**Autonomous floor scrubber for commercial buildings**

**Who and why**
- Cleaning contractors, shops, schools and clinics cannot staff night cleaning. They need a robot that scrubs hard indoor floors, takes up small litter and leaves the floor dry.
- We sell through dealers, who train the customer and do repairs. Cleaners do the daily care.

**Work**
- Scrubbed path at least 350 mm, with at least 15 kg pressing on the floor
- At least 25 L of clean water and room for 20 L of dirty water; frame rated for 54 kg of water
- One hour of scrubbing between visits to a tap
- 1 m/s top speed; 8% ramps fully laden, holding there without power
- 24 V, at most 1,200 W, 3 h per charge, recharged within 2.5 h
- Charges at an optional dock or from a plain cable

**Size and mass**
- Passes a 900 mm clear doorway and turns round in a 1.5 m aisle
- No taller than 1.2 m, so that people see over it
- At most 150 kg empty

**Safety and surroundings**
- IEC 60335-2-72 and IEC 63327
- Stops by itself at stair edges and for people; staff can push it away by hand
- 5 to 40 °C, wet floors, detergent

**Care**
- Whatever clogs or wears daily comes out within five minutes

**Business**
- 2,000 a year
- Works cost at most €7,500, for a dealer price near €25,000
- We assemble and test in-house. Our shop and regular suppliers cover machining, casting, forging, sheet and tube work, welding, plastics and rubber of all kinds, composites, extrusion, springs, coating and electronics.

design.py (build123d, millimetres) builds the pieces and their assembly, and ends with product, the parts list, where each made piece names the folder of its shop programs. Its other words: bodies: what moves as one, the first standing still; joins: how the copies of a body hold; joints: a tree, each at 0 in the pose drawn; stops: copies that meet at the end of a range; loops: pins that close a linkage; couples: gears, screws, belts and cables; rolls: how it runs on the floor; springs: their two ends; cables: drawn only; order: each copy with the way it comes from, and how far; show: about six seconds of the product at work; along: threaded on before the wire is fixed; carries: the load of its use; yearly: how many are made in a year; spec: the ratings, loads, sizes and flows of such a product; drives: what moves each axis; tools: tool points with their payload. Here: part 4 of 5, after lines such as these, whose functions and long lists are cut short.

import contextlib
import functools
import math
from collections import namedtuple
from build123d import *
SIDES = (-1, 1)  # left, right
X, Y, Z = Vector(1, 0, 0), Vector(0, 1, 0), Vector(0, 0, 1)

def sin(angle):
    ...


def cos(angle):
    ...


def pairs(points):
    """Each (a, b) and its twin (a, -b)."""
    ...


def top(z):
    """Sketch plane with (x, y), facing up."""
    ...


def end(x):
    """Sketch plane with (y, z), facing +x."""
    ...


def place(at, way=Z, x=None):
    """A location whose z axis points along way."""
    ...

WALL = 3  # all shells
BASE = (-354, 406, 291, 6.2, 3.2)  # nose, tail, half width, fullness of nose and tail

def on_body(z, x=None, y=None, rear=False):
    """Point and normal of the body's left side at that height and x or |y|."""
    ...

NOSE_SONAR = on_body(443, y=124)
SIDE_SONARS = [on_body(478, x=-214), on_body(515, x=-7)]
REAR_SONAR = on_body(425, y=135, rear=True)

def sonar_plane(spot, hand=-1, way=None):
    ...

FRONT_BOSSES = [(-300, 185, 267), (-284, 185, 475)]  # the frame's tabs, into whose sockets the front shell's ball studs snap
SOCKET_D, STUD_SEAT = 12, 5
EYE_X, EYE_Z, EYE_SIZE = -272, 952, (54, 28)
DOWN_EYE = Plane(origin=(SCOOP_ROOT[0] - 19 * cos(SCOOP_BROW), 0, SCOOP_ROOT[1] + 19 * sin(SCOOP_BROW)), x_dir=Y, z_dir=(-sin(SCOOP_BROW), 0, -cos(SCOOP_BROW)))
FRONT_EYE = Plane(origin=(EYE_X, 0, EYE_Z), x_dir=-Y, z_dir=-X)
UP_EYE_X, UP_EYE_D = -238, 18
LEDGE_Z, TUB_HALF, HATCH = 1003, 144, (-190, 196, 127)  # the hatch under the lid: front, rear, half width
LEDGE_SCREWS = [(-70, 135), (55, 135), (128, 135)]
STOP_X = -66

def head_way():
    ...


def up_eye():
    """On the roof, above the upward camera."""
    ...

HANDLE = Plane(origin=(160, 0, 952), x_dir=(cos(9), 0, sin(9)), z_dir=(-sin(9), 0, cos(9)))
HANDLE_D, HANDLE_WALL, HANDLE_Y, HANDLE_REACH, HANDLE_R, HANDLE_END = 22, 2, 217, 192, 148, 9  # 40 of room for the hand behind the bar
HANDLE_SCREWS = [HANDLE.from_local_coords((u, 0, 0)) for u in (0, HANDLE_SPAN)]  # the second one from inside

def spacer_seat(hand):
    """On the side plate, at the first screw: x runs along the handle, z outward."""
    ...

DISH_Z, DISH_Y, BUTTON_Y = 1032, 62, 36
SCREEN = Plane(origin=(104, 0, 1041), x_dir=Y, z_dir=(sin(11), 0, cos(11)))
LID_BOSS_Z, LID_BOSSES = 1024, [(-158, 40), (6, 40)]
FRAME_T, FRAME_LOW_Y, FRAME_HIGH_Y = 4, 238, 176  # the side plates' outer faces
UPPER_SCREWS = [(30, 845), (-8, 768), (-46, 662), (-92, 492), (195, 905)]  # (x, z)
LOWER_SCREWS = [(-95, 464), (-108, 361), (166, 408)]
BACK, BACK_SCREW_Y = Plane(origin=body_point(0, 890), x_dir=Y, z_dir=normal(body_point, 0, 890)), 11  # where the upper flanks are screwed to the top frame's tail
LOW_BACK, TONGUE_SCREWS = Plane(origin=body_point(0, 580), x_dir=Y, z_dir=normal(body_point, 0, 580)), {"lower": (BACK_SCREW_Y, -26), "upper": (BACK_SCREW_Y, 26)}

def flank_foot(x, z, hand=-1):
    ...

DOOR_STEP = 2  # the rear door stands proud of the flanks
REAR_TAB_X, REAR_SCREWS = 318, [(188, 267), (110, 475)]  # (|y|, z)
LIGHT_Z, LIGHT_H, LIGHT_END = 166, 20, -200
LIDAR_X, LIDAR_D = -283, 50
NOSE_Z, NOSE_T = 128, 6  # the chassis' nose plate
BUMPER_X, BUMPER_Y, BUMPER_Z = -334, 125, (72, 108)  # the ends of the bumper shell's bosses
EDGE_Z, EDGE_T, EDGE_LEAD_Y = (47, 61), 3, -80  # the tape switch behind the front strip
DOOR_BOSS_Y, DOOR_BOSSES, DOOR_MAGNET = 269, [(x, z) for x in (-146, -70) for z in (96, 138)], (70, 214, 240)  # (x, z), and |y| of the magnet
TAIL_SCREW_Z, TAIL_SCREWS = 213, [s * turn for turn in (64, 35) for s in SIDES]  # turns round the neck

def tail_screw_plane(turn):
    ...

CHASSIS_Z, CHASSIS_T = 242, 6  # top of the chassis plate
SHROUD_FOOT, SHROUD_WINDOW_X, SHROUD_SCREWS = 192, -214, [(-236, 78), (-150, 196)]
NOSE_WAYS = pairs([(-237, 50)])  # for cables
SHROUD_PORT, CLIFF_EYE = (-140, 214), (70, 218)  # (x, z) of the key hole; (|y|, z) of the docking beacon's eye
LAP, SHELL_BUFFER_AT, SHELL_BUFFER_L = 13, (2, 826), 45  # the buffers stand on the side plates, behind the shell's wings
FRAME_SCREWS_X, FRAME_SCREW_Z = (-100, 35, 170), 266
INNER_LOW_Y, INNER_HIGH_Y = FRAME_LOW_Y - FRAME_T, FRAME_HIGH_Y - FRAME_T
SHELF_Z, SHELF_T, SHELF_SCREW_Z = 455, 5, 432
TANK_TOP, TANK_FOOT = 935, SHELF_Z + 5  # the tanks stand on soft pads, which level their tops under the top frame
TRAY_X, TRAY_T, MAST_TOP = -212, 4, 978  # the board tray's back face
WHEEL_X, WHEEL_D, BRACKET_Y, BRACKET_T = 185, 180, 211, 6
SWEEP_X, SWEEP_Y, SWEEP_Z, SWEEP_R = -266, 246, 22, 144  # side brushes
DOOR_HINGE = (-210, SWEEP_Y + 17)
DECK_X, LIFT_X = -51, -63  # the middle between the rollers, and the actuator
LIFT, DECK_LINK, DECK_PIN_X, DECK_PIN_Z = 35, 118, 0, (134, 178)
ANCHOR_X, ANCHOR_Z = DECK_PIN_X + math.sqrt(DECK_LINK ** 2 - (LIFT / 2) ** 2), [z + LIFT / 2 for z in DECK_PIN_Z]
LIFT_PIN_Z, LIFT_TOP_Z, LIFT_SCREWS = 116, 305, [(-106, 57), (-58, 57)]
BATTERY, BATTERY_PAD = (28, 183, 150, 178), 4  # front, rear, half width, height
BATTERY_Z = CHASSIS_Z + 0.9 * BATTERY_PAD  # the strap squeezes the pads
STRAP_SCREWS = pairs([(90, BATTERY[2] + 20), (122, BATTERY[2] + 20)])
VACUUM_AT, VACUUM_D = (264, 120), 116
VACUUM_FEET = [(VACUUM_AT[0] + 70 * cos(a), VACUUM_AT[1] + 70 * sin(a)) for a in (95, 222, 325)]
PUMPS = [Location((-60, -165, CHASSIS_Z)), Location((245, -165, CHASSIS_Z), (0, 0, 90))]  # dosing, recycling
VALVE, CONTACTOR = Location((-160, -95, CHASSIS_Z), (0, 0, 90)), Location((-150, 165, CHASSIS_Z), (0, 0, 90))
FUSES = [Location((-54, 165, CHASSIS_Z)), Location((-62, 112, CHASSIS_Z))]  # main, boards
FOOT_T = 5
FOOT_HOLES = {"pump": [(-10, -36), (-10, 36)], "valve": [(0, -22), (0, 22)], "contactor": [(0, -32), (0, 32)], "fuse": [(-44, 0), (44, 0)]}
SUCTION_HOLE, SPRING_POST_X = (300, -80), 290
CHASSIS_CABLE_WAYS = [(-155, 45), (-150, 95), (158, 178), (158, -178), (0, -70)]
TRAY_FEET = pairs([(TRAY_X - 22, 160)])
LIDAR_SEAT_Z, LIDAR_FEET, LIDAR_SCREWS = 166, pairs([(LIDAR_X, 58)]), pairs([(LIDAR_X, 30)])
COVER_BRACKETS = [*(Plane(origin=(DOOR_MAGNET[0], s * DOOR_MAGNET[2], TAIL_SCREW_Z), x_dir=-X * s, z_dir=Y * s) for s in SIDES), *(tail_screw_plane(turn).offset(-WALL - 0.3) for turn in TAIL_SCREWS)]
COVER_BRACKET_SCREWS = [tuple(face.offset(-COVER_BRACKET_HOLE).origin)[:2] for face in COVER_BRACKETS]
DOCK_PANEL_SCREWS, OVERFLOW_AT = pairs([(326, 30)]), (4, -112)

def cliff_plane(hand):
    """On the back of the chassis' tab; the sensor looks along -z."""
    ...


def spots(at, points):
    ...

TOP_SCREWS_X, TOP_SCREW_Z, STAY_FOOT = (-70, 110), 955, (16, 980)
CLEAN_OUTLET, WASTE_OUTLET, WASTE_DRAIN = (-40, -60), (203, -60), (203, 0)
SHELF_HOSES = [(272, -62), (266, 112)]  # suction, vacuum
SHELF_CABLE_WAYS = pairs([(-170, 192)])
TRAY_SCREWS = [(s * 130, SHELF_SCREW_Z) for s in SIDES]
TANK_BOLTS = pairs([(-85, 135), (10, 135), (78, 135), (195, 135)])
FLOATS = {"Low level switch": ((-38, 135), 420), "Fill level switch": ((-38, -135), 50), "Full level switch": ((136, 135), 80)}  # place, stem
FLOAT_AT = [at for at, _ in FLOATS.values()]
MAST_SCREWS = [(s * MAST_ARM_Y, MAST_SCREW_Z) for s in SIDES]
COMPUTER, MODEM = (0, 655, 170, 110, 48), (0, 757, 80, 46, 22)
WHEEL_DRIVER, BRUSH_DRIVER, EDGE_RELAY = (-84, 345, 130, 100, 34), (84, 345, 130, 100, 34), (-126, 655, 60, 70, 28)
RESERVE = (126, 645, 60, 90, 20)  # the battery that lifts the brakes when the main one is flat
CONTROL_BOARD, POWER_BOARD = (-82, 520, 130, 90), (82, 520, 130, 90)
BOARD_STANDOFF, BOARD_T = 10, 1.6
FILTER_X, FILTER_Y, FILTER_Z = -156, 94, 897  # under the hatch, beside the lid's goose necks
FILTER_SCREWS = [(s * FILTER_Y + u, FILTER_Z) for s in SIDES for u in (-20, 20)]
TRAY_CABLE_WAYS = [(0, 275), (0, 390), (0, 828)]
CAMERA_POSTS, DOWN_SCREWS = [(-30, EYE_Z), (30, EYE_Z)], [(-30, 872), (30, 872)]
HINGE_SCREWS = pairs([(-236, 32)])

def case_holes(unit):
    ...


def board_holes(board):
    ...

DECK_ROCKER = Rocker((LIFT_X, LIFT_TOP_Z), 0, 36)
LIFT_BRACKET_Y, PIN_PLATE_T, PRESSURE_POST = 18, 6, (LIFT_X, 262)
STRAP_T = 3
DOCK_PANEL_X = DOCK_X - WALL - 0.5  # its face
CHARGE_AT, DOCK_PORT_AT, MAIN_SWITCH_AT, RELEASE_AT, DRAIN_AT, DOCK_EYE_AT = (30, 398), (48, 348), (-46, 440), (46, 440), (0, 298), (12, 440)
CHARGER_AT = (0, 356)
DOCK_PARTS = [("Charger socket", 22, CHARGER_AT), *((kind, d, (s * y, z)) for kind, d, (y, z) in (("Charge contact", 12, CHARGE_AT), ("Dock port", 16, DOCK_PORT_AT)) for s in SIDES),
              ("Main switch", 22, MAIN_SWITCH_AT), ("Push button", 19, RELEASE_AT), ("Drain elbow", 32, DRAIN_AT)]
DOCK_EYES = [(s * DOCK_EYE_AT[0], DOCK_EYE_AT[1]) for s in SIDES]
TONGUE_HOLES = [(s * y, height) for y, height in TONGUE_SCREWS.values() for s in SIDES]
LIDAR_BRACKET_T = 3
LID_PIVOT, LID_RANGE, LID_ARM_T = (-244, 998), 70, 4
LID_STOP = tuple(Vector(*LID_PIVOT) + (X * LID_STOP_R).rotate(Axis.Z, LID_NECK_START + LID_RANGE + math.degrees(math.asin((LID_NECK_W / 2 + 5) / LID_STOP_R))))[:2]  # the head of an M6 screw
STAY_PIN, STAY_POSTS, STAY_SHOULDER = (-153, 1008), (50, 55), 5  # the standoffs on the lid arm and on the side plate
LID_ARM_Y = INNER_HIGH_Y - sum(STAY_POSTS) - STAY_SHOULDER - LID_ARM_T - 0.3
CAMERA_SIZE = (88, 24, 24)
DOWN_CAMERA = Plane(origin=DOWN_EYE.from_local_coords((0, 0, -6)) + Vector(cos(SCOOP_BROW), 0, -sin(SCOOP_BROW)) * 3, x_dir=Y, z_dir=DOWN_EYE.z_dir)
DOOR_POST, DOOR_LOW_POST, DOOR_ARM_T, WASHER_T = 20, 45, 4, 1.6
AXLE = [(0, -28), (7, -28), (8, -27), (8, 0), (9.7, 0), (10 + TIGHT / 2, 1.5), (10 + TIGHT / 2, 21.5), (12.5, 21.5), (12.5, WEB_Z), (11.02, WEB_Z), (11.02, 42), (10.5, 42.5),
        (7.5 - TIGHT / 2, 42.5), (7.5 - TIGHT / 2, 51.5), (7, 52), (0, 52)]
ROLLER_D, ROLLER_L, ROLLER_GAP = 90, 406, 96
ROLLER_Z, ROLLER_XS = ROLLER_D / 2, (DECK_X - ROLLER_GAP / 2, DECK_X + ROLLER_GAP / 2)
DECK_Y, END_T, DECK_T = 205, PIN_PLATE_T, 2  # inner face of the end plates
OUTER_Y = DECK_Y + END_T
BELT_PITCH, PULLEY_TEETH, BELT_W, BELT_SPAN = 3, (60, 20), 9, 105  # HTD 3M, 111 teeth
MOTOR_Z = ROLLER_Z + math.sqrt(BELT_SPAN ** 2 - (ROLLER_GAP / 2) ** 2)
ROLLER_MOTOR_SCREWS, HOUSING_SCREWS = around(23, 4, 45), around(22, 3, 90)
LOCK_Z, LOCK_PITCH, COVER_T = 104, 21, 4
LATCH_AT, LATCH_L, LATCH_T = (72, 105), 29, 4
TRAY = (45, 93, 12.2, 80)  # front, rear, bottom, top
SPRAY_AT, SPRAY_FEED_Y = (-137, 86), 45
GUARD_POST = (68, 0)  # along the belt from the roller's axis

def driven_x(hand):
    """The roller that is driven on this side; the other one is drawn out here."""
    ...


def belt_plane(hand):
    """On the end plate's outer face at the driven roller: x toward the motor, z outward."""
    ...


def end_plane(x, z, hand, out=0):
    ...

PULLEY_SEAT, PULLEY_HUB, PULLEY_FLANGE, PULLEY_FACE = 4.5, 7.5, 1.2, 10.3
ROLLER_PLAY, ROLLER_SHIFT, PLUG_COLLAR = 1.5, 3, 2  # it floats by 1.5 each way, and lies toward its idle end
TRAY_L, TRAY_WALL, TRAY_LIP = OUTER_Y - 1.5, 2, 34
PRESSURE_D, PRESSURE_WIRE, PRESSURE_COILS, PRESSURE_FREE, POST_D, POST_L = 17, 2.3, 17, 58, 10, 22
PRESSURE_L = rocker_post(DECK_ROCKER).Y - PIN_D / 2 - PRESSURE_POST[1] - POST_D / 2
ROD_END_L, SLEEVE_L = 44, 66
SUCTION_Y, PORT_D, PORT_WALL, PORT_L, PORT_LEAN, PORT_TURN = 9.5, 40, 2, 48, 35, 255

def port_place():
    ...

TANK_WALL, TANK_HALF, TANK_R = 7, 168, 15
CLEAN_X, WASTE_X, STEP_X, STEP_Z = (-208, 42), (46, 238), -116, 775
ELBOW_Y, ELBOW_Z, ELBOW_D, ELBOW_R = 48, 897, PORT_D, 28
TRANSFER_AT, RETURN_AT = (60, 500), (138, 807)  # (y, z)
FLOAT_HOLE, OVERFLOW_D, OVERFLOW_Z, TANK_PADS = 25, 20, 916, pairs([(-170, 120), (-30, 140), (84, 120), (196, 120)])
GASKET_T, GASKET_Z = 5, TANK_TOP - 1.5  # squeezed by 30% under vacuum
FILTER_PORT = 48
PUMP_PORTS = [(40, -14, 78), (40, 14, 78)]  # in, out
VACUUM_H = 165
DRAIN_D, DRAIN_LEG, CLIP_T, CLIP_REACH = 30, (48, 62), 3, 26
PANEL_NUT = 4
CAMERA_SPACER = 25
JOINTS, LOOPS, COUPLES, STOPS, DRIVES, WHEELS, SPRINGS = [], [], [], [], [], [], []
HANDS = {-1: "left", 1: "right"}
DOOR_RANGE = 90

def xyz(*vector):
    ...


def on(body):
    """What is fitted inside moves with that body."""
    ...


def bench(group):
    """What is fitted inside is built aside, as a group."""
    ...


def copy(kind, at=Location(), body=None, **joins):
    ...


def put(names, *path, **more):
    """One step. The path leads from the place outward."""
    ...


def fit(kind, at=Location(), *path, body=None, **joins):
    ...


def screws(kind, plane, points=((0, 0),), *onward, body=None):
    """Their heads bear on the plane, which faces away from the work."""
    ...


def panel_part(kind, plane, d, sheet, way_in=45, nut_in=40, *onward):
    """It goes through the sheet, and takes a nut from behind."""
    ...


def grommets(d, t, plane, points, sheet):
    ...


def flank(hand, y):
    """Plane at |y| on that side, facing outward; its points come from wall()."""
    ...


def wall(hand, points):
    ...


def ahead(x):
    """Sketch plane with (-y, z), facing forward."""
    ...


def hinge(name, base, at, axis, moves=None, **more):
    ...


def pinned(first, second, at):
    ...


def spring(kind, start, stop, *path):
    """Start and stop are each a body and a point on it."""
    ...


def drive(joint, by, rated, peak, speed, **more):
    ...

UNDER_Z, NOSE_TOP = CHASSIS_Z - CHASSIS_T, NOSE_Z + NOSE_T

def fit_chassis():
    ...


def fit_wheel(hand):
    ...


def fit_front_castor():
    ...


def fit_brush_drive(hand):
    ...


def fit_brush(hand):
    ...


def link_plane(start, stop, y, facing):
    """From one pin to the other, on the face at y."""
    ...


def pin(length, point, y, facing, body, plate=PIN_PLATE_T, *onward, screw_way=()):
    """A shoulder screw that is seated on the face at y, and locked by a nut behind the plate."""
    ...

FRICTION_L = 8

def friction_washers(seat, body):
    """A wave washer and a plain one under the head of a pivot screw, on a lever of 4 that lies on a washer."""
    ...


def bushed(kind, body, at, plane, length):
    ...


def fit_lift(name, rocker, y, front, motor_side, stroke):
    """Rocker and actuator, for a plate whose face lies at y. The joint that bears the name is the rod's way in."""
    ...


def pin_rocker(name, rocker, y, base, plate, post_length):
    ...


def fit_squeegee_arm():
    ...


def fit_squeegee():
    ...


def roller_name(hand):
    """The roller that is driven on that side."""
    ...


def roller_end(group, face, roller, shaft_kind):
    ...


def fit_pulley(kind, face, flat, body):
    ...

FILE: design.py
def fit_roller_drive(hand):
    axle, face, roller, out = end_plane(driven_x(hand), ROLLER_Z, hand), end_plane(DECK_X, MOTOR_Z, hand), roller_name(hand), Y * hand
    roller_end(f"{roller} drive end", axle, roller, "Drive shaft")
    motor = [copy("Roller motor", face.offset(-END_T)), copy("Roller motor shaft", face.offset(-END_T), f"{roller} rotor")]
    put(motor, -out * 32, Z * 100)
    screws("Button screw M5x12", face, ROLLER_MOTOR_SCREWS)
    wheels = [fit_pulley("Motor pulley", face, 3.5, f"{roller} rotor"), fit_pulley("Roller pulley", axle, 4, roller)]
    belt = copy("Roller belt", belt_plane(hand).offset(PULLEY_SEAT + PULLEY_HUB + PULLEY_FLANGE + (PULLEY_FACE - BELT_W) / 2))
    put(belt, in_place="wound")  # it is endless, and is rolled over the small pulley's flange while the motor is slack
    fit("Belt guard", belt_plane(hand), out * 32)
    screws("Screw M4x8", belt_plane(hand).offset(WALL), [GUARD_POST], out * 30)
    hinge(roller, "deck", (driven_x(hand), 0, ROLLER_Z), -out)  # the two sweep toward each other, and throw over the rear one
    hinge(f"{roller} rotor", "deck", face.origin, -out)
    COUPLES.append({"follows": f"{roller} rotor", "drive": roller, "between": wheels, "belt": belt})
    drive(roller, motor, 1.5, 4, 5400)


def fit_deck_links(hand):
    for level, kind in enumerate(("link", "turnbuckle")):
        bar, start, stop = f"{HANDS[hand]} {kind}", (DECK_PIN_X, DECK_PIN_Z[level]), (ANCHOR_X, ANCHOR_Z[level])
        plane, y = link_plane(start, stop, hand * DECK_Y, -Y * hand), hand * (DECK_Y - 6)
        if level:
            with on(bar), bench(bar):
                fit("Turnbuckle", place(plane.from_local_coords(((DECK_LINK - SLEEVE_L) / 2, 0, 6)), plane.x_dir, plane.z_dir))
                fit("Thin nut M8", place(plane.from_local_coords(((DECK_LINK - SLEEVE_L) / 2, 0, 6)), -plane.x_dir, plane.z_dir), plane.x_dir * -8)
                fit("Rod end", plane, plane.x_dir * -25)
                fit("Rod end left-hand", link_plane(stop, start, hand * DECK_Y, -Y * hand), plane.x_dir * 22)
        else:
            bushed("Deck link", bar, plane, plane, DECK_LINK)
        put(f"@{bar}", -Y * hand * 30, Z * 90)
        pin(12, start, hand * DECK_Y, -Y * hand, "deck")
        hinge(bar, "frame", (stop[0], y, stop[1]), Y)
        if bar == "left link":
            hinge("deck", bar, (start[0], y, start[1]), -Y)
        else:
            pinned(bar, "deck", (start[0], y, start[1]))


def fit_deck():
    with on("deck"), bench("deck"):
        housing, spray = fit("Deck housing"), Location((SPRAY_AT[0], 0, SPRAY_AT[1]))
        bar = fit("Spray bar", spray, -Z * 90)
        for hand in SIDES:
            fit(f"End plate {HANDS[hand]}", Location(), Y * hand * 10, weld=[housing, bar])
        fit("Lift lug", Location(), Z * 10, weld=housing)
        fit("Spray barb", spray * Location((0, SPRAY_FEED_Y)), Z * 14, weld=bar)
        for hand in SIDES:
            fit_deck_links(hand)
        for hand in SIDES:
            fit_roller_drive(hand)
    put("@deck", -Z * 200)
    for hand in SIDES:
        for z in ANCHOR_Z:
            pin(12 if hand < 0 else 16, (ANCHOR_X, z), hand * DECK_Y, -Y * hand, "frame", screw_way=(-Y * hand * 35, X * 260))  # the left links guide the deck; the right ones slide, and take up its width
    with bench("deck lift"):
        fit_lift("deck", DECK_ROCKER, LIFT_BRACKET_Y, (LIFT_X, LIFT_PIN_Z), X, LIFT)
        pin_rocker("deck", DECK_ROCKER, LIFT_BRACKET_Y, "frame", fit("Lift bracket", Location(), Y * 30), 30)
        post = Vector(PRESSURE_POST[0], LIFT_BRACKET_Y + PIN_PLATE_T, PRESSURE_POST[1])
        fit("Spring post", place(post, Y), Y * 10)
        hook = post + Vector(0, PRESSURE_D / 2 + 1, POST_D / 2)
        spring("Pressure spring", ("frame", hook), ("deck rocker", hook + Z * PRESSURE_L), X * 40)
    put("@deck lift", Z * 230)
    screws("Screw M6x12", top(CHASSIS_Z + PIN_PLATE_T), LIFT_SCREWS)
    pin(12, (LIFT_X, LIFT_PIN_Z), 6, -Y, "deck", PIN_PLATE_T, -X * 100, -Z * 140)
    pinned("deck rod", "deck", (LIFT_X, 0, LIFT_PIN_Z))


def fit_roller(hand):
    """It goes in from the side that doesn't drive it."""
    roller, x, out = roller_name(hand), driven_x(hand), -Y * hand
    middle, face = end_plane(x, ROLLER_Z, hand, -OUTER_Y - ROLLER_SHIFT), end_plane(x, ROLLER_Z, -hand)
    with on(roller), bench(roller):
        core = fit("Roller core", middle)
        fit("Roller bristles", middle, out * (ROLLER_L + 5), glue=core)
        for s in SIDES:
            fit("Roller plug", end_plane(x, ROLLER_Z, s, ROLLER_L / 2 - OUTER_Y - s * hand * ROLLER_SHIFT), Y * s * 42, glue=core)
    put(f"@{roller}", out * 480)
    with on("deck"):
        with bench(f"{roller} cover"):
            fit("Roller cover", face)
            roller_end(f"{roller} idle end", face.offset(COVER_T), roller, "Idler shaft")
            fit("Cover button", face.offset(COVER_T).location * Location((0, LOCK_Z - ROLLER_Z - 2)), out * 12)
        put(f"@{roller} cover", out * 72)
        screws("Screw M5x10", face.offset(COVER_T), [(s * LOCK_PITCH, LOCK_Z - ROLLER_Z) for s in SIDES])


def fit_tray(hand):
    name = f"{HANDS[hand]} tray"
    put(copy(f"Debris tray {HANDS[hand]}", body=name), Y * hand * 290)
    seat = end_plane(*LATCH_AT, hand)
    fit("Washer M8", seat, Y * hand * 60, body="deck")
    latch = fit("Tray latch", seat.offset(WASHER_T), Y * hand * 60, body=f"{HANDS[hand]} latch")
    wave = friction_washers(seat, "deck")
    pin(FRICTION_L, LATCH_AT, hand * OUTER_Y, Y * hand, "deck", 0)
    fit("Nut M6", place(seat.offset(-END_T).origin, -Y * hand), -Y * hand * 8, X * 30, -Z * 130, body="deck")
    hinge(f"{HANDS[hand]} latch", "deck", seat.offset(WASHER_T + LATCH_T / 2).origin, Y * hand, holds_by=[wave, latch])
    JOINTS.append({"name": name, "type": "slide", "on": "deck", "moves": name, "at": xyz(TRAY[0], hand * 100, TRAY[2]), "axis": xyz(Y * hand), "range": [0, TRAY_L],
                   "comes_out": True, "after": {f"{HANDS[hand]} door": DOOR_RANGE, f"{HANDS[hand]} latch": 180}})


def fit_lidar():
    with bench("lidar"):
        fit("Lidar bracket")
        fit("Lidar", Location((LIDAR_X, 0, LIDAR_SEAT_Z)), Z * 10)
        screws("Screw M3x6", top(LIDAR_SEAT_Z + 3), LIDAR_SCREWS)
    put("@lidar", Z, -X * 100)
    screws("Screw M4x8", top(NOSE_TOP + LIDAR_BRACKET_T), LIDAR_FEET)


def fit_engine_room():
    for face, spot in zip(COVER_BRACKETS, COVER_BRACKET_SCREWS):
        fit("Cover bracket", face, face.z_dir * 40)
        screws("Screw M4x10", top(CHASSIS_Z), [spot])
    for d, points in ((24, NOSE_WAYS), (30, [*CHASSIS_CABLE_WAYS, OVERFLOW_AT]), (60, [SUCTION_HOLE])):
        grommets(d, CHASSIS_T, top(CHASSIS_Z), points, "Chassis plate-1")
    for kind, at, feet in (("Pump", PUMPS[0], "pump"), ("Pump", PUMPS[1], "pump"), ("Valve", VALVE, "valve"), ("Contactor", CONTACTOR, "contactor"),
                           ("Main fuse", FUSES[0], "fuse"), ("Board fuse", FUSES[1], "fuse")):
        fit(kind, at, Z * 90)
        screws("Screw M5x10", top(CHASSIS_Z + FOOT_T), spots(at, FOOT_HOLES[feet]))
    put([copy("Vacuum buffer", Location((x, y, CHASSIS_Z))) for x, y in VACUUM_FEET], Z * 10)
    with bench("vacuum"):
        at = Location((*VACUUM_AT, CHASSIS_Z + 15))
        fit("Muffler", at, -Z * 10, glue=fit("Vacuum motor", at))
    put("@vacuum", Z * 130)
    put([copy("Lock nut M6", Location((x, y, CHASSIS_Z + 18))) for x, y in VACUUM_FEET], Z * 10)
    put([copy("Battery pad", place((x, y, CHASSIS_Z), -Z), glue="Chassis plate-1") for x, y in pairs([(BATTERY[0] + 25, 120), (BATTERY[1] - 25, 120)])], Z * 10)
    fit("Battery", Location((0, 0, BATTERY_Z)), Z * 200)
    fit("Battery strap", Location(), Z * 210)
    screws("Screw M6x10", top(CHASSIS_Z + STRAP_T), STRAP_SCREWS)


def fit_tanks():
    floor = TANK_FOOT + TANK_WALL
    put([copy("Tank pad", Location((x, y, SHELF_Z)), glue="Shelf-1") for x, y in TANK_PADS], Z * 10)
    for clean, kind in ((True, "Clean tank"), (False, "Waste tank")):
        with bench(kind.lower()):
            tank_copy = fit(kind)
            put([copy("Tank insert", Location((x, y, TANK_TOP)), press=tank_copy) for x, y in TANK_BOLTS if (x < CLEAN_X[1]) == clean], Z * 20)  # set hot, so that the wall flows into the knurl
            at = Location((*(CLEAN_OUTLET if clean else WASTE_OUTLET), floor))
            fit("Tank outlet", at, Z * 40, -X * 15, Z * 490, weld=tank_copy)
            fit("Strainer", at, Z * 14, -X * 15, Z * 490)
            for switch, ((x, y), stem) in FLOATS.items():
                if (x < CLEAN_X[1]) == clean:
                    at = Location((x, y, TANK_TOP))
                    fit(switch, at, Z * (stem + 10), press=fit("Switch seal", at, Z * 15, press=tank_copy))
            if clean:
                fit("Return barb", place((STEP_X, *RETURN_AT), -X), -X * 14, weld=tank_copy)
                fit("Overflow pipe", Location((*OVERFLOW_AT, TANK_FOOT)), -Z * 470, weld=tank_copy)
                continue
            fit("Drain spud", Location((*WASTE_DRAIN, floor)), Z * 40, -X * 15, Z * 490, weld=tank_copy)
            for s, can in zip(SIDES, ("Filter bag", "Float cage")):
                at = Location((WASTE_X[1], s * ELBOW_Y, ELBOW_Z))
                fit(can, at, -X * 22, Z * 280, snap=fit("Tank elbow", at, X * 30, weld=tank_copy))
    with bench("tanks"):
        put("@clean tank")
        put("@waste tank", X * 20)
        fit("Top frame", Location(), Z * 70)
        screws("Screw M6x12", top(TANK_TOP + FRAME_T), TANK_BOLTS)
        face = Vector(WASTE_X[0] + TANK_WALL, *TRANSFER_AT)
        sleeve = fit("Transfer sleeve", place(face, X), X * 30, Z * 490, press=["Clean tank-1", "Waste tank-1"])
        fit("Transfer plug", place(face + X * 3, X), X * 30, Z * 490, press=sleeve)
    put("@tanks", Z * 29, -X * 680)


def fit_upper_frame():
    for hand in SIDES:
        fit(f"Side plate {HANDS[hand]}", Location(), Y * hand * 120)
        screws("Screw M6x10", flank(hand, FRAME_LOW_Y), wall(hand, [(x, FRAME_SCREW_Z) for x in FRAME_SCREWS_X]))
    shelf = fit("Shelf", Location(), Z * 25, X * 640)
    for d, points in ((30, SHELF_CABLE_WAYS), (50, SHELF_HOSES)):
        grommets(d, SHELF_T, top(SHELF_Z), points, shelf)
    for hand in SIDES:
        screws("Screw M5x10", flank(hand, FRAME_LOW_Y), wall(hand, [(x, SHELF_SCREW_Z) for x in FRAME_SCREWS_X]))
    fit_tanks()
    for hand in SIDES:
        screws("Button screw M4x8", flank(hand, FRAME_HIGH_Y), wall(hand, [(x, TOP_SCREW_Z) for x in TOP_SCREWS_X]))


TRAY_FRONT = TRAY_X - TRAY_T
BOARD_X = TRAY_FRONT - BOARD_STANDOFF
CAMERA_X = TRAY_FRONT - CAMERA_SPACER - CAMERA_SIZE[2]


def on_tray(x, y, z):
    return Plane(origin=(x, y, z), x_dir=-Y, z_dir=-X)


def from_ahead(points):
    return [(-y, z) for y, z in points]


def fit_board_tray():
    with bench("down camera"):
        fit("Camera bracket")
        fit("Depth camera", DOWN_CAMERA, DOWN_CAMERA.z_dir * 10)
        back = DOWN_CAMERA.offset(-CAMERA_SIZE[2] - 2)
        screws("Screw M4x8", Plane(origin=back.origin, x_dir=back.x_dir, z_dir=-back.z_dir), [(-16, 0), (16, 0)])
    with bench("board tray"):
        grommets(30, TRAY_T, ahead(TRAY_FRONT), from_ahead(TRAY_CABLE_WAYS), fit("Board tray"))
        for kind, unit in (("Computer", COMPUTER), ("Modem", MODEM), ("Wheel driver", WHEEL_DRIVER), ("Brush driver", BRUSH_DRIVER), ("Edge relay", EDGE_RELAY), ("Reserve battery", RESERVE)):
            fit(kind, on_tray(TRAY_FRONT, *unit[:2]), -X * 10)
            screws("Screw M4x6", ahead(TRAY_FRONT - 2), from_ahead(case_holes(unit)))
        for kind, board in (("Control board", CONTROL_BOARD), ("Power board", POWER_BOARD)):
            put([copy("Board standoff", on_tray(TRAY_FRONT, *spot)) for spot in board_holes(board)], -X * 8)
            fit(kind, on_tray(BOARD_X, *board[:2]), -X * 10)
            screws("Screw M3x6", ahead(BOARD_X - BOARD_T), from_ahead(board_holes(board)))
        for s in SIDES:
            at = Location((FILTER_X, s * FILTER_Y, FILTER_Z))
            fit("Filter head", at, X * 10)
            fit("Filter bowl", at, -Z * 14)
        screws("Screw M5x16", ahead(TRAY_FRONT), from_ahead(FILTER_SCREWS))
        put("@down camera", -X * 40)
        screws("Screw M4x6", ahead(TRAY_FRONT - 2), from_ahead(DOWN_SCREWS))
        fit("Hinge bracket", Location(), Z * 10)
        screws("Screw M6x16", top(MAST_TOP + LID_ARM_T), HINGE_SCREWS)
        put([copy("Lock nut M6", place((x, y, MAST_TOP - TRAY_T), -Z)) for x, y in HINGE_SCREWS], -Z * 10)
        panel_part("Up camera", Plane(origin=(UP_EYE_X, 0, MAST_TOP + LID_ARM_T)), 10, TRAY_T + LID_ARM_T, 16)
        put([copy("Camera spacer", on_tray(TRAY_FRONT, *spot)) for spot in CAMERA_POSTS], -X * 10)
        fit("Depth camera", on_tray(CAMERA_X, 0, EYE_Z), -X * 10)
        screws("Screw M4x35", end(TRAY_X), CAMERA_POSTS)
    put("@board tray", Z * 5, -X * 30, Z * 27, -X * 190)
    screws("Screw M6x10", top(CHASSIS_Z + TRAY_T), TRAY_FEET)
    screws("Screw M5x10", ahead(TRAY_FRONT), from_ahead(TRAY_SCREWS))
    screws("Screw M5x10", end(TRAY_X + FRAME_T), MAST_SCREWS)
    for hand in SIDES:
        panel_part("Cliff sensor", cliff_plane(hand), 18, CHASSIS_T, 18, 12)


def fit_shroud():
    with bench("shroud"):
        fit("Beacon eye", place((-266, -CLIFF_EYE[0], CLIFF_EYE[1]), -X), -X * 30, glue=fit("Lidar shroud"))
    put("@shroud", -X * 230)
    screws("Tapping screw 4.8x16", top(CHASSIS_Z), pairs(SHROUD_SCREWS))


def fit_base_covers():
    for hand in SIDES:
        door, out = f"{HANDS[hand]} door", Y * hand
        with on(door), bench(door):
            shell = fit(f"Side door {HANDS[hand]}")
            fit(f"Side strip {HANDS[hand]}", Location(), out * 20, glue=shell)
            magnet = fit("Door magnet", place((DOOR_MAGNET[0], hand * DOOR_MAGNET[2], DOOR_MAGNET[1]), out), -out * 8, glue=shell)
            fit(f"Door arm {HANDS[hand]}", Location(), -out * 30)
            screws("Tapping screw 4.8x16", flank(-hand, DOOR_ARM_T - DOOR_BOSS_Y), wall(-hand, DOOR_BOSSES))
        seat = Plane(origin=(DOOR_HINGE[0], hand * DOOR_HINGE[1], NOSE_TOP + DOOR_POST))
        fit("Washer M8", seat, Z * 10)
        put(f"@{door}", out * 130)
        friction_washers(seat, "frame")
        fit(f"Shoulder screw 8x{FRICTION_L}", seat, Z * 22)
        fit(f"Shoulder screw 8x{FRICTION_L}", place((DOOR_HINGE[0], hand * DOOR_HINGE[1], NOSE_Z - 3 - DOOR_LOW_POST), -Z), -Z * 22)
        hinge(door, "frame", seat.offset(WASHER_T + DOOR_ARM_T / 2).origin, Z * hand, range=[0, DOOR_RANGE], holds_by=[magnet, f"Cover bracket-{1 + (hand > 0)}"])
    with bench("bumper"):
        shell = fit("Bumper shell")
        lens = fit("Light diffuser", Location(), -X * 170, glue=shell)
        fit("Light strip", Location(), X * 170, glue=lens)
        fit("Safety edge", Location(), -X * 200, glue=shell)
        fit("Front strip", Location(), -X * 200, glue=shell)
    put("@bumper", -X * 260)
    screws("Tapping screw 4.8x19", end(BUMPER_X + NOSE_T), [(s * BUMPER_Y, z) for z in BUMPER_Z for s in SIDES])
    fit("Tail cover", Location(), X * 280)
    for turn in TAIL_SCREWS:
        screws("Button screw M4x8", tail_screw_plane(turn))


def fit_side_sonar(spot, hand, shell):
    at = sonar_plane(spot, hand)
    fit("Side sonar", at, at.z_dir * 20, press=fit("Sonar bezel", at, at.z_dir * 10, glue=shell))


def fit_dock_panel():
    face = lambda y, z: Plane(origin=(DOCK_PANEL_X, y, z), x_dir=Y, z_dir=X)
    panel = fit("Dock panel", Location(), X * 60)
    screws("Screw M6x10", top(CHASSIS_Z + FRAME_T), DOCK_PANEL_SCREWS)
    for kind, d, spot in DOCK_PARTS:
        panel_part(kind, face(*spot), d, FRAME_T, 45, *((24, -Y * 110, X * 100) if kind == "Drain elbow" else (32,)))
    for spot in DOCK_EYES:
        fit("Beacon eye", face(*spot), X * 30, glue=panel)


def fit_shells():
    sockets = [(Vector(x, s * y, z), plate) for (x, y, z), plate in zip(FRONT_BOSSES, ("Chassis plate-1", "Shelf-1")) for s in SIDES]
    sockets = {fit("Shell socket", place(at, -X), -X * 10, press=plate): at for at, plate in sockets}
    for hand in SIDES:
        fit("Shell buffer", place((SHELL_BUFFER_AT[0], hand * FRAME_HIGH_Y, SHELL_BUFFER_AT[1]), Y * hand), Y * hand * 10)
    with bench("front shell"):
        shell = fit("Front shell")
        for socket, at in sockets.items():
            fit("Shell stud", place(at - X * STUD_SEAT, X), X * 18, snap=socket)
        fit("Head lap", Location(), X * 360, glue=shell)
        for hand in SIDES:
            fit(f"Seam lap {HANDS[hand]}", Location(), X * 200, glue=shell)
            fit_side_sonar(SIDE_SONARS[0], hand, shell)
            at = sonar_plane(NOSE_SONAR, hand)
            fit("End sonar", at, at.z_dir * 20, glue=shell)
    put("@front shell", -X * 420)
    for hand in SIDES:
        with bench(f"{HANDS[hand]} flank"):
            shell = fit(f"Upper flank {HANDS[hand]}")
            fit(f"Flank strip {HANDS[hand]}", Location(), -Y * hand * 40, glue=shell)
            fit_side_sonar(SIDE_SONARS[1], hand, shell)
        put(f"@{HANDS[hand]} flank", Y * hand * 280)
        fit(f"Lower flank {HANDS[hand]}", Location(), Y * hand * 280)
        for x, z in (*LOWER_SCREWS, *UPPER_SCREWS):
            put(copy("Screw M4x8", place(flank_foot(x, z, hand) + Y * hand * WALL, Y * hand)), Y * hand * 90)
    screws("Button screw M4x8", LOW_BACK.offset(-0.2), TONGUE_HOLES)  # the back falls away from its ridge
    clip = fit("Hose clip", BACK, BACK.z_dir * 10)
    screws("Button screw M4x12", BACK.offset(CLIP_T), [(s * BACK_SCREW_Y, 0) for s in SIDES])
    with bench("rear door"):
        shell = fit("Rear door")
        for hand in SIDES:
            at = sonar_plane(REAR_SONAR, hand).offset(DOOR_STEP)
            fit("End sonar", at, at.z_dir * 20, glue=shell)
    put("@rear door", X * 300)
    put([copy("Screw M4x8", place((REAR_TAB_X + WALL, s * y, z), X)) for y, z in REAR_SCREWS for s in SIDES], X * 80)
    fit("Drain cap", place(BACK.from_local_coords((0, 0, CLIP_REACH)), BACK.y_dir), BACK.z_dir * 40, snap=clip)

def fit_top():
    fit("Rear cap", Location(), Z * 220)
    screws("Button screw M4x8", top(LEDGE_Z), pairs(LEDGE_SCREWS[2:]))
    for hand in SIDES:
        fit("Handle spacer", spacer_seat(hand), Y * hand * 40)
    with bench("handle"):
        fit("Handle", HANDLE)
        put([copy("Handle plug", place(HANDLE.from_local_coords((-HANDLE_END, s * HANDLE_Y, 0)), -HANDLE.x_dir, HANDLE.z_dir)) for s in SIDES], HANDLE.x_dir * -56)
    put("@handle", HANDLE.x_dir * 200)
    for hand in SIDES:
        out = Y * hand
        screws("Button screw M6x65", Plane(place(HANDLE_SCREWS[0] + out * (HANDLE_Y + HANDLE_D / 2), out)))
        fit("Lock nut M6", place(HANDLE_SCREWS[0] + out * INNER_HIGH_Y, -out), out * -100, Z * 130)
        screws("Screw M6x45", Plane(place(HANDLE_SCREWS[1] + out * INNER_HIGH_Y, -out)), [(0, 0)], out * -50 - X * 50, Z * 130)
    for hand in SIDES:
        at = Location((FILTER_X, hand * FILTER_Y, FILTER_Z))
        fit("Filter cartridge", at, Z * 115)
        fit("Filter cap", at, Z * 110)
    with bench("tank cover"):
        seat = Location((0, 0, GASKET_Z + GASKET_T))
        fit("Cover gasket", Location((0, 0, GASKET_Z)), -Z * 10, glue=fit("Tank cover", seat), rests=["Clean tank-1", "Waste tank-1"])
    put("@tank cover", Z * 12, -X * 45, Z * 150)
    arm_y = LID_ARM_Y + 0.3 + LID_ARM_T
    with on("lid"), bench("lid arm"):
        arm = fit("Lid arm")
        fit("Standoff M6x50", place((STAY_PIN[0], arm_y, STAY_PIN[1]), Y), Y * 10)
        screws("Screw M6x12", flank(-1, LID_ARM_T - arm_y), wall(-1, [STAY_PIN]))
    put("@lid arm", Z * 130)
    for hand in SIDES:
        pin(5, LID_PIVOT, hand * LID_ARM_Y, Y * hand, "frame", LID_ARM_T)
        stop = screws("Screw M6x12", flank(hand, LID_ARM_Y), wall(hand, [LID_STOP]))
        fit("Lock nut M6", place((LID_STOP[0], hand * (LID_ARM_Y - LID_ARM_T), LID_STOP[1]), -Y * hand), -Y * hand * 10)
        STOPS.append({"joint": "lid", "at": LID_RANGE, "between": [arm, *stop]})
    fit("Standoff M6x55", place((STAY_FOOT[0], INNER_HIGH_Y, STAY_FOOT[1]), -Y), -Y * 47, Z * 130)
    screws("Button screw M6x12", flank(1, FRAME_HIGH_Y), wall(1, [STAY_FOOT]))
    inner, outer = arm_y + STAY_POSTS[0], INNER_HIGH_Y - STAY_POSTS[1]
    foot, tip = (Vector(x, (inner + outer) / 2, z) for x, z in (STAY_FOOT, STAY_PIN))
    way = (tip - foot).normalized()
    stay = [copy("Gas stay tube", place(foot, Y, way), "stay tube"), copy("Gas stay rod", place(tip, Y, way), "stay rod")]
    put(stay, way.cross(Y) * -80)
    pin(STAY_SHOULDER, STAY_FOOT, outer, -Y, "frame", 0)
    pin(STAY_SHOULDER, STAY_PIN, inner, Y, "lid", 0)
    hinge("lid", "frame", (LID_PIVOT[0], 0, LID_PIVOT[1]), -Y, range=[0, LID_RANGE], holds_by=stay)
    hinge("stay tube", "frame", foot, Y)
    JOINTS.append({"name": "stay rod", "type": "slide", "on": "stay tube", "moves": "stay rod", "at": xyz(tip), "axis": xyz(way)})
    pinned("stay rod", "lid", tip)
    with bench("head"):
        shell = fit("Head")
        fit("Up window", up_eye().offset(-2.2), up_eye().z_dir * 10, glue=shell)
        fit("Front window", FRONT_EYE, -X * 30, glue=shell)
        fit("Down window", DOWN_EYE, DOWN_EYE.z_dir * 3, -X * 40, glue=shell)
    put("@head", head_way() * 420)
    screws("Button screw M4x8", top(LEDGE_Z), pairs(LEDGE_SCREWS[:2]))
    with on("lid"):
        with bench("lid"):
            shell, at = fit("Lid"), Location((STOP_X, 0, DISH_Z))
            stop = [copy("Stop body", at), copy("Stop head", at)]
            put(stop, Z * 60)
            fit("Panel nut M22", at * Location((0, 0, -WALL - PANEL_NUT)), -Z * 25)
            fit("Stop contacts", at, -Z * 12, press=stop[0])  # the block latches on
            for s in SIDES:
                panel_part("Push button", Plane(origin=(STOP_X, s * BUTTON_Y, DISH_Z)), 19, WALL, 60)
            fit("Screen", SCREEN, SCREEN.z_dir * 40, glue=shell)
        put("@lid", Z * 110)
        screws("Screw M4x8", top(LID_BOSS_Z + WALL), pairs(LID_BOSSES), Z * 40)


fit_chassis()
fit_front_castor()
fit_lidar()
fit_squeegee_arm()
fit_deck()
for hand in SIDES:
    fit_wheel(hand)
    fit_roller(hand)
    fit_tray(hand)
    fit_brush_drive(hand)
fit_shroud()
fit_engine_room()
fit_upper_frame()
fit_board_tray()
fit_dock_panel()
fit_base_covers()
fit_shells()
fit_top()
fit_squeegee()
for hand in SIDES:
    fit_brush(hand)


# ---------------------------------------------------------------- cables and hoses

def cable(d, colour, *points):
    """Through points on the frame, or on the body that is named before them."""
    body, stations = "frame", []
    for point in points:
        if isinstance(point, str):
            body = point
        else:
            stations.append((body, Vector(point)))
    last = len(stations) - 1
    ways = [(stations[min(k + 1, last)][1] - at).normalized() + (at - stations[max(k - 1, 0)][1]).normalized() if 0 < k < last
            else stations[min(k + 1, last)][1] - stations[max(k - 1, 0)][1] for k, (_, at) in enumerate(stations)]
    return {"d": d, "finish": f"{colour} rubber", "through": [[body, xyz(at), xyz(way.normalized())] for (body, at), way in zip(stations, ways)]}


def both_sides(d, colour, start, *points):
    """From one socket to the right side, and mirrored to the left."""
    return [cable(d, colour, *start, *((x, hand * y, z) for x, y, z in points)) for hand in SIDES]


def down_to_nose(y, k):
    """From the control board's lower edge, in front of the wheel driver and through the chassis."""
    x, way = NOSE_WAYS[0][0] + 6 * cos(60 * k), NOSE_WAYS[0][1] + 6 * sin(60 * k)
    return [(PLUG_X, y, BOARD_FOOT), (-250, y, 445), (-262, y, 400), (-262, (y + way) / 2, 300), (x, way, 256), (x, way, 222)]


def to_nose_right(k):
    x, way = NOSE_WAYS[1][0] + 6 * cos(120 * k), NOSE_WAYS[1][1] + 6 * sin(120 * k)
    return [(PLUG_X, way, DRIVER_FOOT), (x, way, 256), (x, way, 222)]


def on_back(y, z):
    """The drain hose's middle, where it lies against the right half of the back."""
    at, facing = on_body(z, y=y, rear=True)
    x, y, z = at + facing * (DRAIN_D / 2 + 5)
    return x, -y, z


def lid_loop(y):
    """From the tray's grommet to the lid: 285 long, where the open lid asks 240."""
    return [(-228, y / 3, 828), (-200, y / 3, 828), (-184, y, 802), (-163, y, 787), (-143, y, 806), (-146, y, 850), (-184, y, 900), "lid", (-186, y, 945), (-165, y, 985)]


def to_dock(k):
    """From the control board along the left side, and round the battery to the dock panel."""
    return [(PLUG_X, -66 + 4 * k, BOARD_FOOT), (-242, -40 + 4 * k, 440), (-232, -9 + 4 * k, 399), (-200, -8 + 4 * k, 398), (-120, -60, 402 + 4 * k), (-40, -160, 408 + 4 * k), (180, -172, 410 + 4 * k), (225, -110, 420 + 4 * k),
            (236, -28, 420 + 4 * k), (290, -14, 432 + 4 * k)]


PLUG_X, BOARD_FOOT, BOARD_HEAD = TRAY_FRONT - 14, CONTROL_BOARD[1] - 41, CONTROL_BOARD[1] + 41
DRIVER_FOOT, DRIVER_HEAD, COMPUTER_FOOT, COMPUTER_HEAD = WHEEL_DRIVER[1] - 58, WHEEL_DRIVER[1] + 58, COMPUTER[1] - 63, COMPUTER[1] + 63
OUTLET_Z, PUMP_Z, VALVE_Z, ELBOW_END = TANK_FOOT + TANK_WALL - 35, CHASSIS_Z + PUMP_PORTS[0][2], CHASSIS_Z + 17, (WASTE_X[1] + 40, ELBOW_Z - 55)
RELAY_FOOT, RESERVE_FOOT = EDGE_RELAY[1] - 43, RESERVE[1] - 53
FUSE_Z, CONTACTOR_Z = CHASSIS_Z + 36, CHASSIS_Z + 68  # their terminals
PORT_END = tuple((port_place() * Location((0, 0, PORT_L))).position)
HOSES = [
    # Stretch hose of 40 bore. It slides in both grommets, and its bow behind the tank gives the 45 that the squeegee's swing asks.
    cable(45, "dark grey", "squeegee", PORT_END, (373, -56, 134), "frame", (328, -80, 184), (*SUCTION_HOLE, 238), (290, -72, 330), (*SHELF_HOSES[0], 452), (272, -100, 545), (270, -160, 640), (272, -100, 745), (ELBOW_END[0], -ELBOW_Y - 4, 815),
          (ELBOW_END[0], -ELBOW_Y, ELBOW_END[1])),
    cable(45, "dark grey", (*VACUUM_AT, CHASSIS_Z + 15 + VACUUM_H), (*SHELF_HOSES[1], 455), (272, 85, 600), (ELBOW_END[0], ELBOW_Y, 770), (ELBOW_END[0], ELBOW_Y, ELBOW_END[1])),
    cable(DRAIN_D, "dark grey", (*WASTE_DRAIN, OUTLET_Z), (206, 0, 400), (226, 0, 345), (275, 0, 306), (DOCK_PANEL_X - 26, *DRAIN_AT)),
    cable(DRAIN_D, "dark grey", (DOCK_PANEL_X + DRAIN_LEG[1], DRAIN_LEG[0], DRAIN_AT[1]), on_back(78, 312), on_back(96, 380), on_back(92, 470), on_back(62, 600), on_back(18, 730),
          BACK.from_local_coords((0, -95, CLIP_REACH - 2)), BACK.from_local_coords((0, -60, CLIP_REACH))),
    cable(24, "white", (*OVERFLOW_AT, TANK_FOOT - 28), (*OVERFLOW_AT, 300), (*OVERFLOW_AT, 215)),
    cable(11, "white", (*CLEAN_OUTLET, OUTLET_Z), (-38, -85, 392), (-22, -165, 368), (-20, -179, PUMP_Z)),
    cable(11, "white", (-20, -151, PUMP_Z), (-40, -148, 350), (-120, -165, 335), (-158, -172, 285), (-160, -155, 260), (-160, -129, VALVE_Z)),
    cable(11, "white", (-160, -61, VALVE_Z), (-160, -20, 266), (-157, 22, 272), (-155, 45, 250), (-155, 45, 226), (-135, 20, 185), "deck", (-137, 42, 145), (SPRAY_AT[0], SPRAY_FEED_Y, 116)),
    cable(11, "white", (*WASTE_OUTLET, OUTLET_Z), (208, -78, 388), (229, -120, 358), (231, -125, PUMP_Z)),
    cable(11, "white", (259, -125, PUMP_Z), (248, -145, 368), (180, -195, 395), (-100, -195, 395), (-170, -192, 440), (-170, -192, 470), (-170, -188, 720), (-162, -182, 850), (FILTER_X, -166, 888), (FILTER_X, -FILTER_Y - FILTER_PORT, FILTER_Z)),
    cable(11, "white", (FILTER_X, FILTER_PORT - FILTER_Y, FILTER_Z), (-150, -28, FILTER_Z), (-140, 0, FILTER_Z), (-150, 28, FILTER_Z), (FILTER_X, FILTER_Y - FILTER_PORT, FILTER_Z)),
    cable(11, "white", (FILTER_X, FILTER_Y + FILTER_PORT, FILTER_Z), (-158, 166, 888), (-170, 178, 850), (-174, 158, 816), (-156, 140, 807), (-133, *RETURN_AT)),
    cable(11, "white", (DOCK_PANEL_X - 20, -DOCK_PORT_AT[0], DOCK_PORT_AT[1]), (308, -38, 344), (280, -14, 316)),
    cable(11, "white", (DOCK_PANEL_X - 20, *DOCK_PORT_AT), (285, 42, 335), (205, 55, 330), (195, 150, 330), (160, 192, 345), (10, 185, 355), (-15, 40, 410), (-39, -62, 415))]
POWER = [
    cable(8, "red", (12, 98, 388), (-18, 104, 384), (-29, 150, 335), (-29, 165, 300), (-29, 165, FUSE_Z)),
    cable(8, "red", (-79, 165, FUSE_Z), (-79, 172, 320), (-40, 205, 385), (60, 205, 405), (175, 190, 420), (205, 130, 428), (220, 62, 430), (270, 0, 442), (298, -36, 444), (DOCK_PANEL_X - 34, MAIN_SWITCH_AT[0] + 4, MAIN_SWITCH_AT[1] + 4)),
    cable(8, "red", (DOCK_PANEL_X - 34, MAIN_SWITCH_AT[0] + 4, MAIN_SWITCH_AT[1] - 5), (298, -34, 428), (268, 6, 420), (222, 62, 418), (205, 130, 416), (175, 200, 408), (60, 214, 393), (-100, 205, 375), (-150, 180, 340), (-150, 178, CONTACTOR_Z)),
    *(cable(7, "red", (-150, 152, CONTACTOR_Z), (-152, 140, 350), (-170, 30, 392), (-200, s * 5, 396), (-235, s * 5, 396), (-255, s * 25, 425), (-238, s * 52, 436), (PLUG_X, s * 56, DRIVER_HEAD)) for s in SIDES),
    *(cable(7, "black", (12, 72 + s * 5, 388), (-60, 50 + s * 5, 386), (-200, s * 5, 384), (-240, s * 5, 384), (-264, s * 35, 420), (-242, s * 66, 438), (PLUG_X, s * 70, DRIVER_HEAD)) for s in SIDES),
    cable(8, "red", (-150, 178, CONTACTOR_Z), (-134, 168, 332), (-104, 132, 322), (-87, 112, 298), (-87, 112, FUSE_Z)),
    cable(4, "red", (-37, 112, FUSE_Z), (-45, 116, 320), (-110, 150, 362), (-205, 184, 400), (-240, 160, 440), (-234, 130, 460), (PLUG_X, 128, BOARD_FOOT)),
    cable(4, "black", (12, 84, 380), (-30, 88, 378), (-110, 146, 372), (-205, 182, 407), (-238, 157, 444), (-236, 124, 460), (PLUG_X, 122, BOARD_FOOT)),
    *(cable(6, colour, (DOCK_PANEL_X - 22, s * CHARGE_AT[0], CHARGE_AT[1]), (260, s * 32, 402), (BATTERY[1], s * 36, 402)) for s, colour in zip(SIDES, ("black", "red"))),
    *(cable(6, colour, (DOCK_PANEL_X - 24, s * 4, CHARGER_AT[1]), (298, s * 9, 360), (245, s * 31, 378), (BATTERY[1], s * 36, 382)) for s, colour in zip(SIDES, ("black", "red"))),
    cable(4, "red", (PLUG_X, -110, DRIVER_HEAD), (-236, -150, 425), (-215, -184, 415), (-100, -180, 412), (180, -180, 425), (228, -120, 438), (240, -24, 440), (280, 34, 442), (DOCK_PANEL_X - 28, *RELEASE_AT)),
    cable(4, "red", (DOCK_PANEL_X - 28, RELEASE_AT[0] + 4, RELEASE_AT[1] - 4), (280, 48, 432), (228, 70, 440), (200, 140, 440), (150, 176, 436), (20, 178, 418), (-100, 180, 414), (-170, 186, 435), (-170, 186, 465), (-198, 181, 500), (-224, 176, 532),
          (-236, 142, 568), (PLUG_X, RESERVE[0] + 6, RESERVE_FOOT)),
    cable(4, "black", (PLUG_X, RESERVE[0] - 6, BOARD_HEAD), (PLUG_X, RESERVE[0] - 6, RESERVE_FOOT))]
MOTORS = [
    *(cable(3, "black", *((WHEEL_X, s * (BRACKET_Y + z), WHEEL_D / 2 + r) for z, r in ((20, 0), (27, 4), (30, 14), (37, 22), (44, 29), (46, 40), (46, 50)))) for s in SIDES),
    *(cable(7, "black", (WHEEL_X, s * (BRACKET_Y + 20), 90), (WHEEL_X, s * BRACKET_Y, 90), (WHEEL_X, s * (BRACKET_Y + AXLE[0][1]), 90), (WHEEL_X, s * 175, 90), (183, s * 152, 104), (170, s * 155, 155), (158, s * 176, 222), (158, s * 178, 256), (110, s * 212, 325), (-100, s * 212, 335), (-215, s * 186, 330),
            *([(-262, 140, 275), (-268, 0, 266), (-240, -92, 266), (PLUG_X, -100, DRIVER_FOOT)] if s > 0 else [(-236, -160, 275), (-230, -128, 266), (PLUG_X, -120, DRIVER_FOOT)])) for s in SIDES),
    *(cable(6, "black", "deck", (DECK_X, s * 80, MOTOR_Z), (DECK_X - 20, s * 52, MOTOR_Z + 4), "frame", (-115, s * 50, 165), (-150, 92 + s * 5, 205), (-150, 95 + s * 5, 255), (-172, 50, 290 + s * 4),
            (-200, 5 + s * 3, 277 + s * 4), (-232, 5 + s * 3, 275 + s * 4), (-240, 50, 264), (PLUG_X, 78 + s * 6, DRIVER_FOOT)) for s in SIDES),
    cable(6, "black", (222, 120, 300), (198, 135, 300), (185, 190, 310), (100, 216, 345), (-100, 220, 352), (-215, 190, 372), (-240, 150, 425), (-232, 120, 428), (PLUG_X, 116, DRIVER_HEAD)),
    cable(4, "black", "deck actuator", (-112, 0, 266), "frame", (-160, -4, 290), (-200, -6, 280), (-235, -6, 278), (-250, 50, 270), (PLUG_X, 100, DRIVER_FOOT)),
    cable(4, "black", "squeegee actuator", (55, -63, 180), (40, -80, 182), "frame", (6, -80, 205), (0, -70, 255), (-60, -60, 300), (-160, -20, 298), (-200, -6, 270), (-238, -6, 268), (-256, 55, 262), (PLUG_X, 112, DRIVER_FOOT)),
    *(cable(4, "black", *to_nose_right(k), (-225, 50 + s * 25, 180), (-225, s * 170, 172), (-250, s * 228, 176), (SWEEP_X, s * SWEEP_Y, 170), (SWEEP_X, s * SWEEP_Y, 153)) for k, s in enumerate(SIDES)),
    *(cable(4, "black", (PLUG_X, -138 + 9 * k, BOARD_FOOT), (-238, -145 + 4 * k, 450), (-228, -180 - 4 * k, 400), (-180, -190 - 4 * k, 360), *way) for k, way in enumerate((
        [(-140, -180, 310), (-120, -170, 282)], [(-100, -220, 345), (120, -220, 335), (195, -210, 290), (222, -205, 275)], [(-185, -130, 320), (-172, -102, 295)], [(-190, -100, 345), (-190, 110, 320), (-174, 158, 285)])))]
SIGNALS = [
    cable(5, "grey", (PLUG_X, 0, COMPUTER_FOOT), (-245, 0, 560), (-275, 0, 430), (-275, 20, 300), (-243, 44, 256), (-243, 44, 222), (-236, 22, 186), (-242, 4, 180), (-258, 0, 180)),
    cable(4, "black", (PLUG_X, 69, BOARD_FOOT), (-250, 66, 455), (-270, 62, 400), (-268, 58, 300), (-238, 51, 256), (-238, 51, 222), (-232, 28, 186), (-240, 12, 177), (-258, 10, 177)),
    cable(4, "grey", (PLUG_X, EDGE_RELAY[0] - 6, RELAY_FOOT), (-250, -140, 590), (-282, -132, 520), (-276, -105, 400), *down_to_nose(-90, 0)[3:], (-235, -66, 175), (-262, -82, 152), (-318, -82, 146), (-336, EDGE_LEAD_Y, 110),
          (-336, EDGE_LEAD_Y, 66), (-345, EDGE_LEAD_Y, 55), (BASE[0], EDGE_LEAD_Y, sum(EDGE_Z) / 2)),
    cable(5, "grey", (PLUG_X, EDGE_RELAY[0] + 6, RELAY_FOOT), (-234, -122, 592), (-246, -130, 570), (-244, -132, 552), (PLUG_X, -132, 546)),
    cable(3, "grey", "deck actuator", (-112, 4, 272), "frame", (-160, 2, 294), (-200, 0, 284), (-236, -2, 286), (-246, -10, 330), (-250, -14, 440), (-248, -24, 515), (PLUG_X, -26, 528)),
    cable(3, "grey", "squeegee actuator", (62, -63, 180), (44, -86, 182), "frame", (6, -86, 205), (-6, -74, 255), (-60, -64, 305), (-160, -24, 302), (-200, -1, 267), (-240, -2, 267), (-254, -12, 330), (-256, -18, 440), (-250, -30, 515), (PLUG_X, -30, 528)),
    *(cable(3, "grey", *to_dock(k), (DOCK_PANEL_X - 24, y, z)) for k, (y, z) in enumerate(DOCK_EYES)),
    *(cable(3, "grey", (PLUG_X, -74 + 2 * s, BOARD_FOOT), (-256, -70 + 8 * s, 440), (-272, s * 100, 350), cliff_plane(s).offset(28).origin + Z * 4, cliff_plane(s).offset(16).origin) for s in SIDES),
    cable(3, "grey", *down_to_nose(-60, 4), (-228, -62, 204), (-230, -68, 212), (-242, -CLIFF_EYE[0], CLIFF_EYE[1] - 3)),
    cable(4, "grey", *down_to_nose(-102, 5), (-245, -70, 180), (-310, -100, 168), (-344, -104, LIGHT_Z)),
    *both_sides(3, "grey", [(PLUG_X, -44, BOARD_FOOT), (-262, -40, 458)], (-285, 95, 445), (-300, 118, 441), (-317, 122, 442)),
    *both_sides(3, "grey", [(PLUG_X, -130, BOARD_HEAD), (-262, -125, 575)], (-262, 160, 572), (-220, 205, 514), (-208, 222, 478), (-210, 237, 476)),
    *both_sides(3, "grey", [(PLUG_X, -118, BOARD_HEAD), (-268, -115, 580)], (-266, 162, 580), (-200, 195, 540), (-70, 205, 492), (-11, 228, 491), (-7, 248, 499)),
    *both_sides(3, "grey", [(PLUG_X, -106, BOARD_HEAD), (-274, -105, 584)], (-270, 164, 586), (-195, 190, 520), (-170, 200, 465), (-170, 200, 435), (-100, 222, 404), (190, 215, 400), (225, 215, 350), (255, 205, 310), (285, 192, 350), (296, 170, 410), (325, 130, 421), (347, 130, 423)),  # with a loop for taking off the rear door
    *(cable(4, "grey", (x, y, TANK_TOP + 12), (x - 14, y + 2 + 5 * k, 962), (x - 30, 139 + 5 * k, 964), (-85, 140 + 5 * k, 964), (-125, 140 + 5 * k, 962), (-180, 142 + 5 * k, 930), (-198, 146 + 5 * k, 850), (-208, 150 + 4 * k, 806), (-228, 150 - 4 * k, 780),
            (-240, 120, 700), (-272, 60, 585), (-240, -80 + 8 * k, 582), (PLUG_X, -88 + 8 * k, BOARD_HEAD)) for k, (x, y) in enumerate(FLOAT_AT[::2])),
    cable(4, "grey", (*FLOAT_AT[1], TANK_TOP + 12), (-52, -137, 962), (-85, -140, 964), (-125, -140, 962), (-180, -142, 930), (-198, -146, 850), (-208, -150, 806), (-230, -146, 780), (-256, -110, 700), (-254, -96, 600), (PLUG_X, -96, BOARD_HEAD)),
    cable(4, "grey", (PLUG_X, -50, COMPUTER_HEAD), (-234, -62, 770), (-232, -70, 860), (-240, -72, 935), (-255, -60, EYE_Z), (-255, -44, EYE_Z)),
    cable(4, "grey", (PLUG_X, 50, COMPUTER_HEAD), (-234, 62, 770), (-232, 70, 860), (-246, 68, 905), (-259, 58, 910), (-260, 44, 910)),
    cable(3, "grey", (PLUG_X, 58, COMPUTER_HEAD), (-228, 70, 770), (-224, 66, 860), (-226, 52, 925), (-230, 12, 940), (UP_EYE_X, 0, 955), (UP_EYE_X, 0, MAST_TOP - 10)),
    cable(4, "grey", (PLUG_X, 10, COMPUTER_HEAD), (PLUG_X, 10, MODEM[1] - 31)),
    cable(5, "grey", (PLUG_X, 30, COMPUTER_HEAD), (-250, 24, 735), (-252, 12, 790), *lid_loop(22), (-100, 50, 1002), (-40, 50, 1004), (40, 28, 1008), (88, 20, 1012), (90, 20, 1027)),
    *(cable(4, "grey", (PLUG_X, -60 + 6 * k, BOARD_HEAD), (-262, -62 + 4 * k, 585), (-274, -40 + 4 * k, 700), (-254, -12 + 4 * k, 795), *lid_loop(-27 + 13 * k), *way)
      for k, way in enumerate(([(-95, -36, 986), (STOP_X, -BUTTON_Y, DISH_Z - 28)], [(-110, -6, 996), (STOP_X - 12, 0, 995)], [(-115, 22, 984), (-80, 35, 986), (STOP_X, BUTTON_Y, DISH_Z - 28)]))),
    cable(5, "black", (PLUG_X, 50, BOARD_HEAD), (-232, 48, 578), (PLUG_X, 46, COMPUTER_FOOT)),
    cable(4, "black", (PLUG_X, 80, BOARD_HEAD), (-240, 95, 590), (-240, 100, 700), (-232, 60, 735), (PLUG_X, 40, 745)),
    cable(5, "black", (PLUG_X, 36, BOARD_FOOT), (-234, 24, 458), (-234, -14, 458), (PLUG_X, -26, BOARD_FOOT)),
    cable(4, "grey", (PLUG_X, -30, BOARD_HEAD), (-232, -30, 578), (PLUG_X, -30, COMPUTER_FOOT)),
    cable(4, "grey", (PLUG_X, -52, BOARD_FOOT), (-232, -70, 448), (PLUG_X, -90, DRIVER_HEAD)),
    cable(4, "grey", (PLUG_X, -100, DRIVER_HEAD), (-232, -85, 446), (-224, 0, 452), (-232, 80, 446), (PLUG_X, 90, DRIVER_HEAD)),
    cable(4, "grey", (PLUG_X, 100, DRIVER_HEAD), (-250, 80, 446), (-268, 20, 410), (-238, 0, 390), (-200, 0, 390), (-60, -50, 387), (18, -60, 387))]
CABLES = [*HOSES, *POWER, *MOTORS, *SIGNALS]


# ---------------------------------------------------------------- the pieces

BLUE, WHITE, ORANGE, BLACK, RED = "#3f3f85 plastic", "#ecebee plastic", "#ff8a00 plastic", "black plastic", "#e0243c plastic"
COATED, ZINC, STAINLESS, ALUMINIUM, BLACK_RUBBER = "dark grey paint", "zinc steel", "stainless steel", "aluminium", "black rubber"
PIECES = {}


def made(material, finish, *kinds, **more):
    for kind in kinds:
        PIECES[kind] = {"folder": kind.lower().replace(" ", "_"), "material": material, "finish": finish, **more}


def bought(kind, name, material=None, finish=None, grams=None, *threads, **more):
    unit = {"material": material, "finish": finish, "grams": grams, "threads": list(threads)}
    PIECES[kind] = {"bought": name, **{key: value for key, value in unit.items() if value}, **more}


def thread(male, d, start, stop, pitch=None):
    return {"male": male, "d": d, "pitch": pitch or {3: 0.5, 4: 0.7, 5: 0.8, 6: 1, 8: 1.25}[d], "from": xyz(start), "to": xyz(stop)}


def tapped(d, points, z0, z1):
    return [thread(False, d, (u, v, z0), (u, v, z1)) for u, v in points]


def stud(d, z0, z1, pitch=None):
    return thread(True, d, (0, 0, z0), (0, 0, z1), pitch)


def fine_pitch(d):
    return 1 if d < 20 else 1.5


def handed(*kinds):
    return [f"{kind} {hand}" for kind in kinds for hand in HANDS.values()]


made("ABS", WHITE, "Front shell")
made("ABS", BLUE, "Head", "Rear cap", "Lid", "Bumper shell", "Tail cover", "Lidar shroud", *handed("Side door", "Flank strip"))
made("ABS", ORANGE, "Rear door", *handed("Upper flank", "Lower flank"))
made("ABS", BLACK, "Belt guard", "Tank cover")
made("SAN", "white plastic", "Light diffuser")
made("rubber EPDM", BLACK_RUBBER, "Front strip", *handed("Side strip"))
made("TPE", WHITE, "Sonar bezel")
made("acrylic", BLACK, "Front window", "Down window")
made("acrylic", "clear", "Up window")
